**Hand-over note: tubing adapter for lab and medical lines**

The customer builds disposable sampling and infusion lines. They need to join soft tubing to syringes, stopcocks and filters. They want a straight adapter with a female Luer lock at one end and a barb for 3/16 inch hose at the other. They need about 250,000 a year.

**What it meets**
- Male Luer slip and lock fittings to ISO 80369-7. The male's tip stops 4.7 to 6.5 mm inside the socket, and its bore is up to 2.9 mm. Our passage must be no narrower.
- PVC, silicone or polyurethane hose, 4.76 mm bore and 7.9 mm outside. It goes on once, by hand, with no more than 80 N, and stays on under a 50 N pull. They won't fit clamps.

**Duty**
- Tight at 3.3 bar at room temperature.
- The lock must bear a 35 N pull and 0.15 N·m, as the standard asks.
- Storage down to -40 °C, sterilising by radiation or a few steam cycles at 121 °C, and wiping with 70% ethanol.
- Users turn the Luer end with gloved fingers many times a day.
- They look for bubbles, so it must be see-through. Purple is their colour for this hose size.
- No glue or lubricant may touch the sample, and no shoulder inside may trap air.

**Room**
- Ports sit side by side, which leaves a 12 mm circle for each adapter. The cover over them leaves 27 mm of length.

**Price and maker**
- The aim is 6 cents each, bagged in bulk.
- The maker is a plastics moulder with nobody to spare for assembly. Their tools can't have tunnel gates, and stiff resins fill reliably there only in walls of about 1 mm or more.

## Design

**What the line asks of the adapter**

The Luer end is fixed by its standard. The barb, the grip and the passage are mine to choose. The loads are small:

- At 3.3 bar the hose is pushed off by the pressure on the crest's area. With the 7.1 mm crest chosen below, that is 0.33 MPa × 39.6 mm² = 13 N, well under the 50 N pull.
- The lock takes 35 N along the axis and 150 N·mm of twist.
- Pushing the hose on and tearing it off load the barb most. I allow 70 N and 100 N.

**1. One moulding, with nothing to join**

A barbed tube bonded into a Luer hub would make both tools simpler. It needs an assembly step, though, and puts glue beside the sample. At 6 cents and with no assembly labour, the adapter has to be one piece. From the tip it runs barb, stem, grip, Luer barrel: 23.8 mm in all.

**2. Polycarbonate**

Steam at 121 °C rules out acrylic and ordinary ABS, which soften near 100 °C. Polypropylene stands the steam, but it is hazy and turns brittle well above -40 °C. Polycarbonate is clear, tough in the cold and stiff enough to hold the Luer taper. I choose a radiation-stable medical grade with a purple tint. Its weakness is that ethanol and steam can craze it while it is stressed, so both are allowed only when it is disconnected.

**3. One barb, so that no seam crosses the seal**

- Two barbs would give a second seal. A second 6.4 mm cone with the same stem behind it makes the part 30.2 mm long, over the 27 mm allowed. The second cone would also sit behind the first crest, where no tool drawn off the end can form it. The mould halves would have to, leaving a seam along the cone for fluid to follow.
- A single cone can be formed by an unsplit bush that draws off over the tip. It rises from 4.8 to 7.1 mm over 6.4 mm. The tip's rounded edge leaves an end face about 4.3 mm across, which enters the 4.76 mm hose.

**4. A tall crest in place of a clamp**

The passage is about 3.7 mm wide in the stem, so walls near 1 mm make the stem 5.8 mm. A mild barb of 1.25 times the hose's bore would be 5.95 mm across and stand less than 0.1 mm above that stem, leaving the hose nothing to catch on.

I make the crest 7.1 mm, which stretches the hose 1.49 times. Behind it is a nearly square step, 0.65 mm high. The hose shrinks onto the stem and pulls itself against the crest.

The price is effort. I estimate 70 N to push on a dry, soft hose and 100 N to break it loose. The stem's thinnest section is about 15.6 mm², so 100 N gives 6.4 MPa. Even tripled at the 0.15 mm fillet under the step, that is below 20 MPa, against a yield stress of about 60 MPa.

From 11.6 mm the stem flares at 9° a side. The flare stops the hose and thickens the wall to 1.5 mm where the stem meets the grip.

**5. A socket that runs on into the passage**

- The socket's mouth is 4.28 mm and its taper 6%. It is 8.4 mm deep, so at least 1.9 mm remains below the male's tip and the cones always wedge first. A 0.5 mm entry radius guides the male in.
- The socket ends at 3.78 mm, and the bore carries on from there without a shoulder, at 0.5° of draft.
- At that same draft the wall near the barb's tip would be only about 0.8 mm. Inside the barb I therefore narrow the bore faster, at about 3° a side. The narrowest point is 3.0 mm across, 0.6 mm inside the tip, where the wall is 1.0 mm.
- From there the bore opens both ways, so one pin can draw out of each end. The outlet is only 3.1 mm across. At 3.8 mm the rim would thin to an end face about 0.2 mm wide, which a stiff resin may not fill. At 3.1 mm the end face is about 0.5 mm wide.

**6. Lock ridges that need no unscrewing**

The barrel is 6.1 mm across, with walls of 0.95 to 1.1 mm. A 6.7 mm collar, 1.2 mm long, stiffens the mouth. It carries two right-hand ridges, 7.78 mm across, with a 5 mm lead.

A longer thread would hook behind the steel of a two-part mould near the parting. I trim each ridge to the collar and centre it on the parting. In one half it runs out at the collar's lower face, in the other at the mouth, so both halves draw off sideways.

Each ridge's root covers about 6 mm², but only half of it lies behind a loaded flank, so 35 N gives 35 / 6 = 5.8 MPa in shear. The loaded flank faces the grip and leans 27.5°.

**7. A grip for gloved fingers inside a 12 mm circle**

- The grip is 10.8 mm across and 2.6 mm thick. At 150 N·mm, finger and thumb each push with 150 / 10.8 = 14 N.
- Five of the six lobes stand 0.65 mm above the roots and the gated one 0.45 mm, so the torque doesn't depend on friction alone. They twist by about 10° through the grip, and two small flats lie between them.
- Four lobes sit 30° from the direction in which the halves open, and the twist adds up to 5°. Flanks leaning 40° still leave about 5° of draft. At 30° they would lock in the tool.
- The grip's face is 6.4 mm from the mouth, beyond the 5.5 mm that the standard keeps free for the male's collar.

**Making it**

1. Injection moulding suits 250,000 a year. Two halves part along the axis, through two opposite lobes, with a slide at each end.
2. The barb's slide carries the unsplit cone bush and a tip pin. The Luer's slide carries a polished core pin, whose nose is centred in the tip pin.
3. The barb's back, the grip's faces and the collar's underside have 1.5° of draft.
4. The gate is a 1.4 mm edge gate on one lobe. It feeds the thickest section and leaves no scar on a seal. That lobe is 0.2 mm lower, so that the trimmed scar stays inside the grip's circle.
5. The rim of the tip fills last and vents round the tip pin.

**Bought parts:** none, only tinted resin.

**Assembly**

1. Mould, draw both slides, open the halves, eject and trim the gate.
2. Gauge the taper, check crest and ridges for flash, then bag.
3. The user pushes on the hose, then locks on the male Luer.

**Check against the brief**

| Target | Verdict |
|---|---|
| Luer sizes | Met as drawn. The mouth is only 0.01 mm above the standard's lower limit of 4.27 mm, and the collar 0.03 mm under its upper limit of 6.73 mm, so core pin and collar must be cut to measured shrinkage |
| Passage at least 2.9 mm | Met: 3.0 mm at its narrowest |
| Hose on with 80 N at most | To be tested for soft hose, estimated at 70 N; missed for stiffer hose, which can need over 100 N dry |
| Holds a 50 N pull, no clamp | To be tested; estimated breakaway 100 N |
| Tight at 3.3 bar | Wall met for the pressure alone: 0.33 × 4.2 / (2 × 0.95) = 0.7 MPa, against a yield stress of about 60 MPa. The stress that the wedged cones add in the socket must be worked out before release. Sealing of both joints to be tested |
| 35 N on the lock | Met by working: only half of each trimmed ridge has a loaded flank, so 35 / 6 = 5.8 MPa, against about 60 / √3 = 35 MPa in shear |
| 0.15 N·m on the lock | To be tested |
| -40 °C, radiation, steam, ethanol | To be tested; steam and ethanol only while disconnected, so wiping and steaming with hose or male Luer on are missed. The grade must pass both under load, or give way to a more resistant clear resin at a higher price |
| Gloved use | To be tested |
| See-through, purple | Met by the resin |
| No glue, lubricant or shoulder | Met |
| 12 mm circle, 27 mm length | Met: 10.8 and 23.8 mm |
| Walls about 1 mm | Met as drawn, with the tip's filling to be tested: walls are 0.9 mm or more up to the rounded ends. The tip has (4.89 - 3.06) / 2 = 0.9 mm at 0.25 mm from its end, and only its rounded edges cut the end face to about 0.5 mm. The Luer mouth has (6.7 - 4.28) / 2 = 1.2 mm, and only its entry radius cuts the end face to about 0.7 mm. A moulding trial must show that the tip's rim fills |
| 6 cents | Not costed; served by the single piece, no assembly and no unscrewing tool. Resin, machine time, tools, gate trimming and bagging must be priced before release |

**Weak spots to clear in the moulding trial**

- The bush leaves a seam round the crest, which must stay free of flash; if it doesn't, the bush must be refitted.
- The 2.6 mm grip beside 1 mm walls may sink if it is packed poorly. A larger gate or a thinner grip would then be needed.

**Still open**

The model below has neither of the first two yet, and all five hold up its release:

- the barb for stiffer hose, which can need over 100 N and must be warmed first. To keep within 80 N, a lower crest and a shorter stem must be worked out and tried, at some cost in hold on soft hose, which must still bear the 50 N pull
- the resin, wiped and steamed with hose and male Luer on
- the moulding trial of the tip's rim, the crest's seam and the grip
- the stress that the wedged cones add in the socket
- the price, against the aim of 6 cents

design.py (build123d, millimetres) builds the pieces and their assembly, and ends with product, the parts list, where each made piece names the folder of its shop programs. Its other words: order: each copy with the way it comes from, and how far; stands: false if it is held, hung or bolted down; yearly: how many are made in a year; spec: the ratings, loads, sizes and flows of such a product.

FILE: design.py
"""Female Luer lock to 3/16 inch hose barb adapter: one polycarbonate moulding."""

from math import cos, radians, sin, tan

from build123d import *


# The body's axis is Z, from the barb's tip at 0 to the Luer's mouth. Its flats face +X and -X.
length = 23.8
face_draft = 1.5  # of the barb's back, the grip's faces and the collar's underside

tip_d = 4.8
tip_round = 0.3
barb_d = 7.1
barb_length = 6.4
step_fillet = 0.15
stem_d = 5.8
flare_z = 11.6
flare_angle = 9
flare_blend = 5
flare_fillet = 0.5

# Finger grip
grip_z = 14.8
grip_thickness = 2.6
grip_d = 10.8
grip_root_d = 9.5
grip_flats = 9.2
grip_twist = -4  # degrees a mm, left-handed
grip_round = 0.25
lobes = 6
lobe_width = 1.3
lobe_flank = 40
lobe_round = 0.4
gate_relief = 0.2  # the gated lobe is lower, so that the scar lies inside the grip's circle

# Female Luer lock, ISO 594-2 and ISO 80369-7
barrel_d = 6.1
barrel_fillet = 0.25  # at the grip and at the collar
collar_d = 6.7
collar_length = 1.2
thread_d = 7.78
thread_starts = 2
thread_pitch = 2.5
thread_base = 1.2
thread_sweep = 240  # degrees of each start, before it is trimmed to the collar
loaded_flank = 27.5
free_flank = 15

# Female Luer socket, ISO 594-1 and ISO 80369-7
socket_d = 4.28
socket_taper = 0.06
socket_depth = 8.4
entry_round = 0.5  # lead-in, the largest that the standard allows

# Passage: the socket runs on, without a step, as a drafted bore that narrows only inside the barb's cone
bore_draft = 0.5
outlet_d = 3.1
outlet_round = 0.1
neck_d = 3.0  # the tip's wall must be about 1 mm to fill, and the passage at least 2.9 mm wide
neck_z = 0.6
neck_blend = 1

leak_test_bar = 3.3
lock_pull = 35  # N
hose_push = 70  # N
hose_pull = 100  # N, at breakaway
hose_travel = 14
luer_travel = 5.5
roll = 30


def slope(angle):
    return tan(radians(angle))


grip_top = grip_z + grip_thickness
grip_middle = grip_z + grip_thickness / 2
collar_z = length - collar_length
socket_z = length - socket_depth
socket_end_d = socket_d - socket_taper * socket_depth
bore_d = socket_end_d - 2 * (socket_z - barb_length) * slope(bore_draft)
thread_lead = thread_starts * thread_pitch
flank_r = (collar_d + thread_d) / 4
axis_height = grip_d / 2


def grip_waste():
    """All that lies outside the grip's two flats and six slanting lobes."""
    apex, depth = lobe_width / 2 / slope(lobe_flank), grip_d - grip_root_d
    foot = (apex + depth) * slope(lobe_flank)
    with BuildSketch() as relief:
        Rectangle(2 * foot, grip_d, align=(Align.CENTER, Align.MIN))
        Circle(grip_d / 2 - gate_relief, mode=Mode.SUBTRACT)
    with BuildSketch() as star:
        Circle(grip_root_d / 2)
        Rectangle(grip_flats, grip_d, mode=Mode.INTERSECT)
        with PolarLocations(grip_d / 2, lobes, start_angle=90):
            Polygon((apex, 0), (-depth, foot), (-depth, -foot), align=None)
        Circle(grip_d / 2, mode=Mode.INTERSECT)
        add(relief.sketch, mode=Mode.SUBTRACT)
        fillet(star.vertices(), lobe_round)
    start, run = Plane.XY.offset(grip_middle - grip_thickness), 2 * grip_thickness
    with BuildSketch(start) as waste:
        Circle(grip_d)
        add(star.sketch, rotation=-grip_twist * run / 2, mode=Mode.SUBTRACT)
    return Solid.extrude_linear_with_rotation(waste.sketch.face(), start.origin, (0, 0, run), grip_twist * run)


def thread_ridge():
    """One start of the lock thread, centred on +X: a right-hand helix that runs out at both faces of the collar."""
    root, height, sunk = collar_d / 2, (thread_d - collar_d) / 2, 0.1
    front, back = slope(loaded_flank), slope(free_flank)
    rise = thread_lead * thread_sweep / 360
    start_z = collar_z - rise / 2
    with BuildPart() as ridge:
        with BuildLine() as path:
            Helix(thread_lead, rise, root, center=(0, 0, start_z))
        with BuildSketch(Plane.XZ), Locations((root, start_z)):
            Polygon((-sunk, -sunk * front), (height, height * front),
                    (height, thread_base - height * back), (-sunk, thread_base + sunk * back), align=None)
        sweep(path=path.line, is_frenet=True)
        # Both ends are chamfered at the loaded flank's angle
        with BuildSketch(Plane.XZ):
            Polygon((0, collar_z), (root, collar_z), (root + collar_length / 2 / front, collar_z + collar_length / 2),
                    (root, length), (0, length), align=None)
        revolve(axis=Axis.Z, mode=Mode.INTERSECT)
    return ridge.part.rotate(Axis.Z, -thread_sweep / 2)


def make_body():
    flare_r = stem_d / 2 + (grip_z - flare_z) * slope(flare_angle)
    rim_r = grip_d / 2 + 0.5  # the flange, before its lobes are cut
    outline = [  # radius, height and corner radius, up the outside and back through the passage
        (outlet_d / 2, 0, outlet_round),
        (tip_d / 2, 0, tip_round),
        (barb_d / 2, barb_length, 0),
        (stem_d / 2, barb_length + (barb_d - stem_d) / 2 * slope(face_draft), step_fillet),
        (stem_d / 2, flare_z, flare_blend),
        (flare_r, grip_z, flare_fillet),
        (rim_r, grip_z + (rim_r - flare_r) * slope(face_draft), 0),
        (rim_r, grip_top - (rim_r - barrel_d / 2) * slope(face_draft), 0),
        (barrel_d / 2, grip_top, barrel_fillet),
        (barrel_d / 2, collar_z - (collar_d - barrel_d) / 2 * slope(face_draft), barrel_fillet),
        (collar_d / 2, collar_z, 0),
        (collar_d / 2, length, 0),
        (socket_d / 2, length, entry_round),
        (socket_end_d / 2, socket_z, 0),
        (bore_d / 2, barb_length, 0),
        (neck_d / 2, neck_z, neck_blend),
    ]
    waste, ridge = grip_waste(), thread_ridge()
    with BuildPart() as body:
        # Barb, stem, flange, Luer barrel and collar round the passage
        with BuildSketch(Plane.XZ) as section:
            Polygon([(r, z) for r, z, _ in outline], align=None)
            for r, z, radius in outline:
                if radius:
                    fillet(section.vertices().sort_by_distance((r, z, 0))[0], radius)
        revolve(axis=Axis.Z)

        # Grip lobes, rounded at both faces
        add(waste, mode=Mode.SUBTRACT)
        grip_faces = body.faces().filter_by(GeomType.CONE).filter_by(lambda face: face.bounding_box().size.Y > grip_root_d)
        fillet([edge for face in grip_faces for edge in face.outer_wire().edges()], grip_round)

        # Lock thread, at its full height on the mould's parting so that the halves draw off sideways
        with PolarLocations(0, thread_starts, start_angle=90):
            add(ridge)
    return body.part


if __name__ == "__main__":
    assembly = Compound(children=[
        Location((0, 0, axis_height), (roll, 90, 0)) * make_body(),  # Body-1
    ])

by_grip = {"grip": "Body-1", "at": [grip_middle, 0, axis_height]}
on_crest = [barb_length, 0, axis_height + barb_d / 2]
on_ridge = [collar_z + (flank_r - collar_d / 2) * slope(loaded_flank), flank_r * cos(radians(roll)), axis_height + flank_r * sin(radians(roll))]
product = {
    "name": "Female Luer lock to 3/16 inch hose barb adapter",
    "yearly": 250000,
    # The resin is a radiation-stable medical polycarbonate with a see-through purple tint
    "pieces": {"Body": {"folder": "body", "material": "PC", "finish": "#aeaade plastic"}},
    "order": [{"put": ["Body-1"]}],
    "stands": False,  # it hangs in the line, between hose and male Luer
    "spec": {
        "size": [length, None, grip_d],
        "grams": 0.7,
        "mates": [["Body-1", "luer female lock"]],
        "wetted": ["Body-1"],
        "meets": ["water", "ethanol", "autoclave"],
        "conditions": "121 C and ethanol only while disconnected, with no load on socket or barb; the pressure holds at room temperature",
        "range_c": [-40, 121],
        "bar": leak_test_bar,
        "flows": [{"of": "water", "bar": leak_test_bar, "bore": 2.9,  # the widest male Luer's bore
                   "in": [length - 0.5, 0, axis_height], "out": [0.5, 0, axis_height]}],
        "loads": [{"in": "Body-1", "bar": leak_test_bar},
                  {"on": "Body-1", "newtons": lock_pull, "way": [1, 0, 0], "at": on_ridge},  # both ridges share this pull
                  # The hose's push and pull act all round the barb
                  {"on": "Body-1", "newtons": hose_push, "way": [1, 0, 0], "at": on_crest},
                  {"on": "Body-1", "newtons": hose_pull, "way": [-1, 0, 0], "at": on_crest}],
        # The hose's forces are those of a dry, soft hose of 5/16 inch outside (modulus 4 MPa, friction 0.8); other hoses differ
        "acts": [
            {"act": "lift", "mate": "bench", "from": 0, "to": 50, **by_grip, "by": ["weight"],
             "curve": [[0, 0.007], [50, 0.007]], "source": "worked"},
            {"act": "hose on barb", "mate": "hose of 3/16 inch bore", "from": 0, "to": hose_travel, **by_grip,
             "by": ["the hose stretches and rubs on cone, stem and flare"],
             "curve": [[0, 0], [3, 9], [barb_length, 35], [flare_z, 55], [hose_travel, hose_push]], "source": "worked"},
            {"act": "luer slip", "mate": "luer male", "from": 0, "to": luer_travel, **by_grip, "by": ["the cones wedge"],
             "curve": [[0, 0], [5.2, 0.5], [luer_travel, 27]], "source": "worked, up to the usual test assembly force"},
            {"act": "luer slip off", "mate": "luer male", "from": luer_travel, "to": 0, **by_grip, "by": ["friction of the wedged cones"],
             "curve": [[luer_travel, 20], [5.2, 0.5], [0, 0]], "source": "worked"},
            {"act": "luer lock", "mate": "luer male lock", "from": 0, "to": 180, **by_grip, "by": ["the thread wedges the cones"],
             "curve": [[0, 2], [155, 5], [168, 50], [180, 100]], "source": "estimated, up to the usual test assembly torque"},
            {"act": "luer lock off", "mate": "luer male lock", "from": 180, "to": 0, **by_grip, "by": ["friction of cones and flanks"],
             "curve": [[180, 60], [168, 25], [155, 4], [0, 2]], "source": "estimated, from the loosening torques of other makes"},
            {"act": "hose off barb", "mate": "hose of 3/16 inch bore", "from": hose_travel, "to": 0, **by_grip,
             "by": ["the hose rubs on cone, stem and flare", "the crest bites the hose until its end has passed"],
             "curve": [[hose_travel, hose_pull], [13.5, 82], [flare_z, 75], [6.6, 55], [barb_length, 22], [3, 5], [0, 0]],
             "source": "worked, with breakaway estimated at 1.2 times the sliding force"},
        ],
    },
}
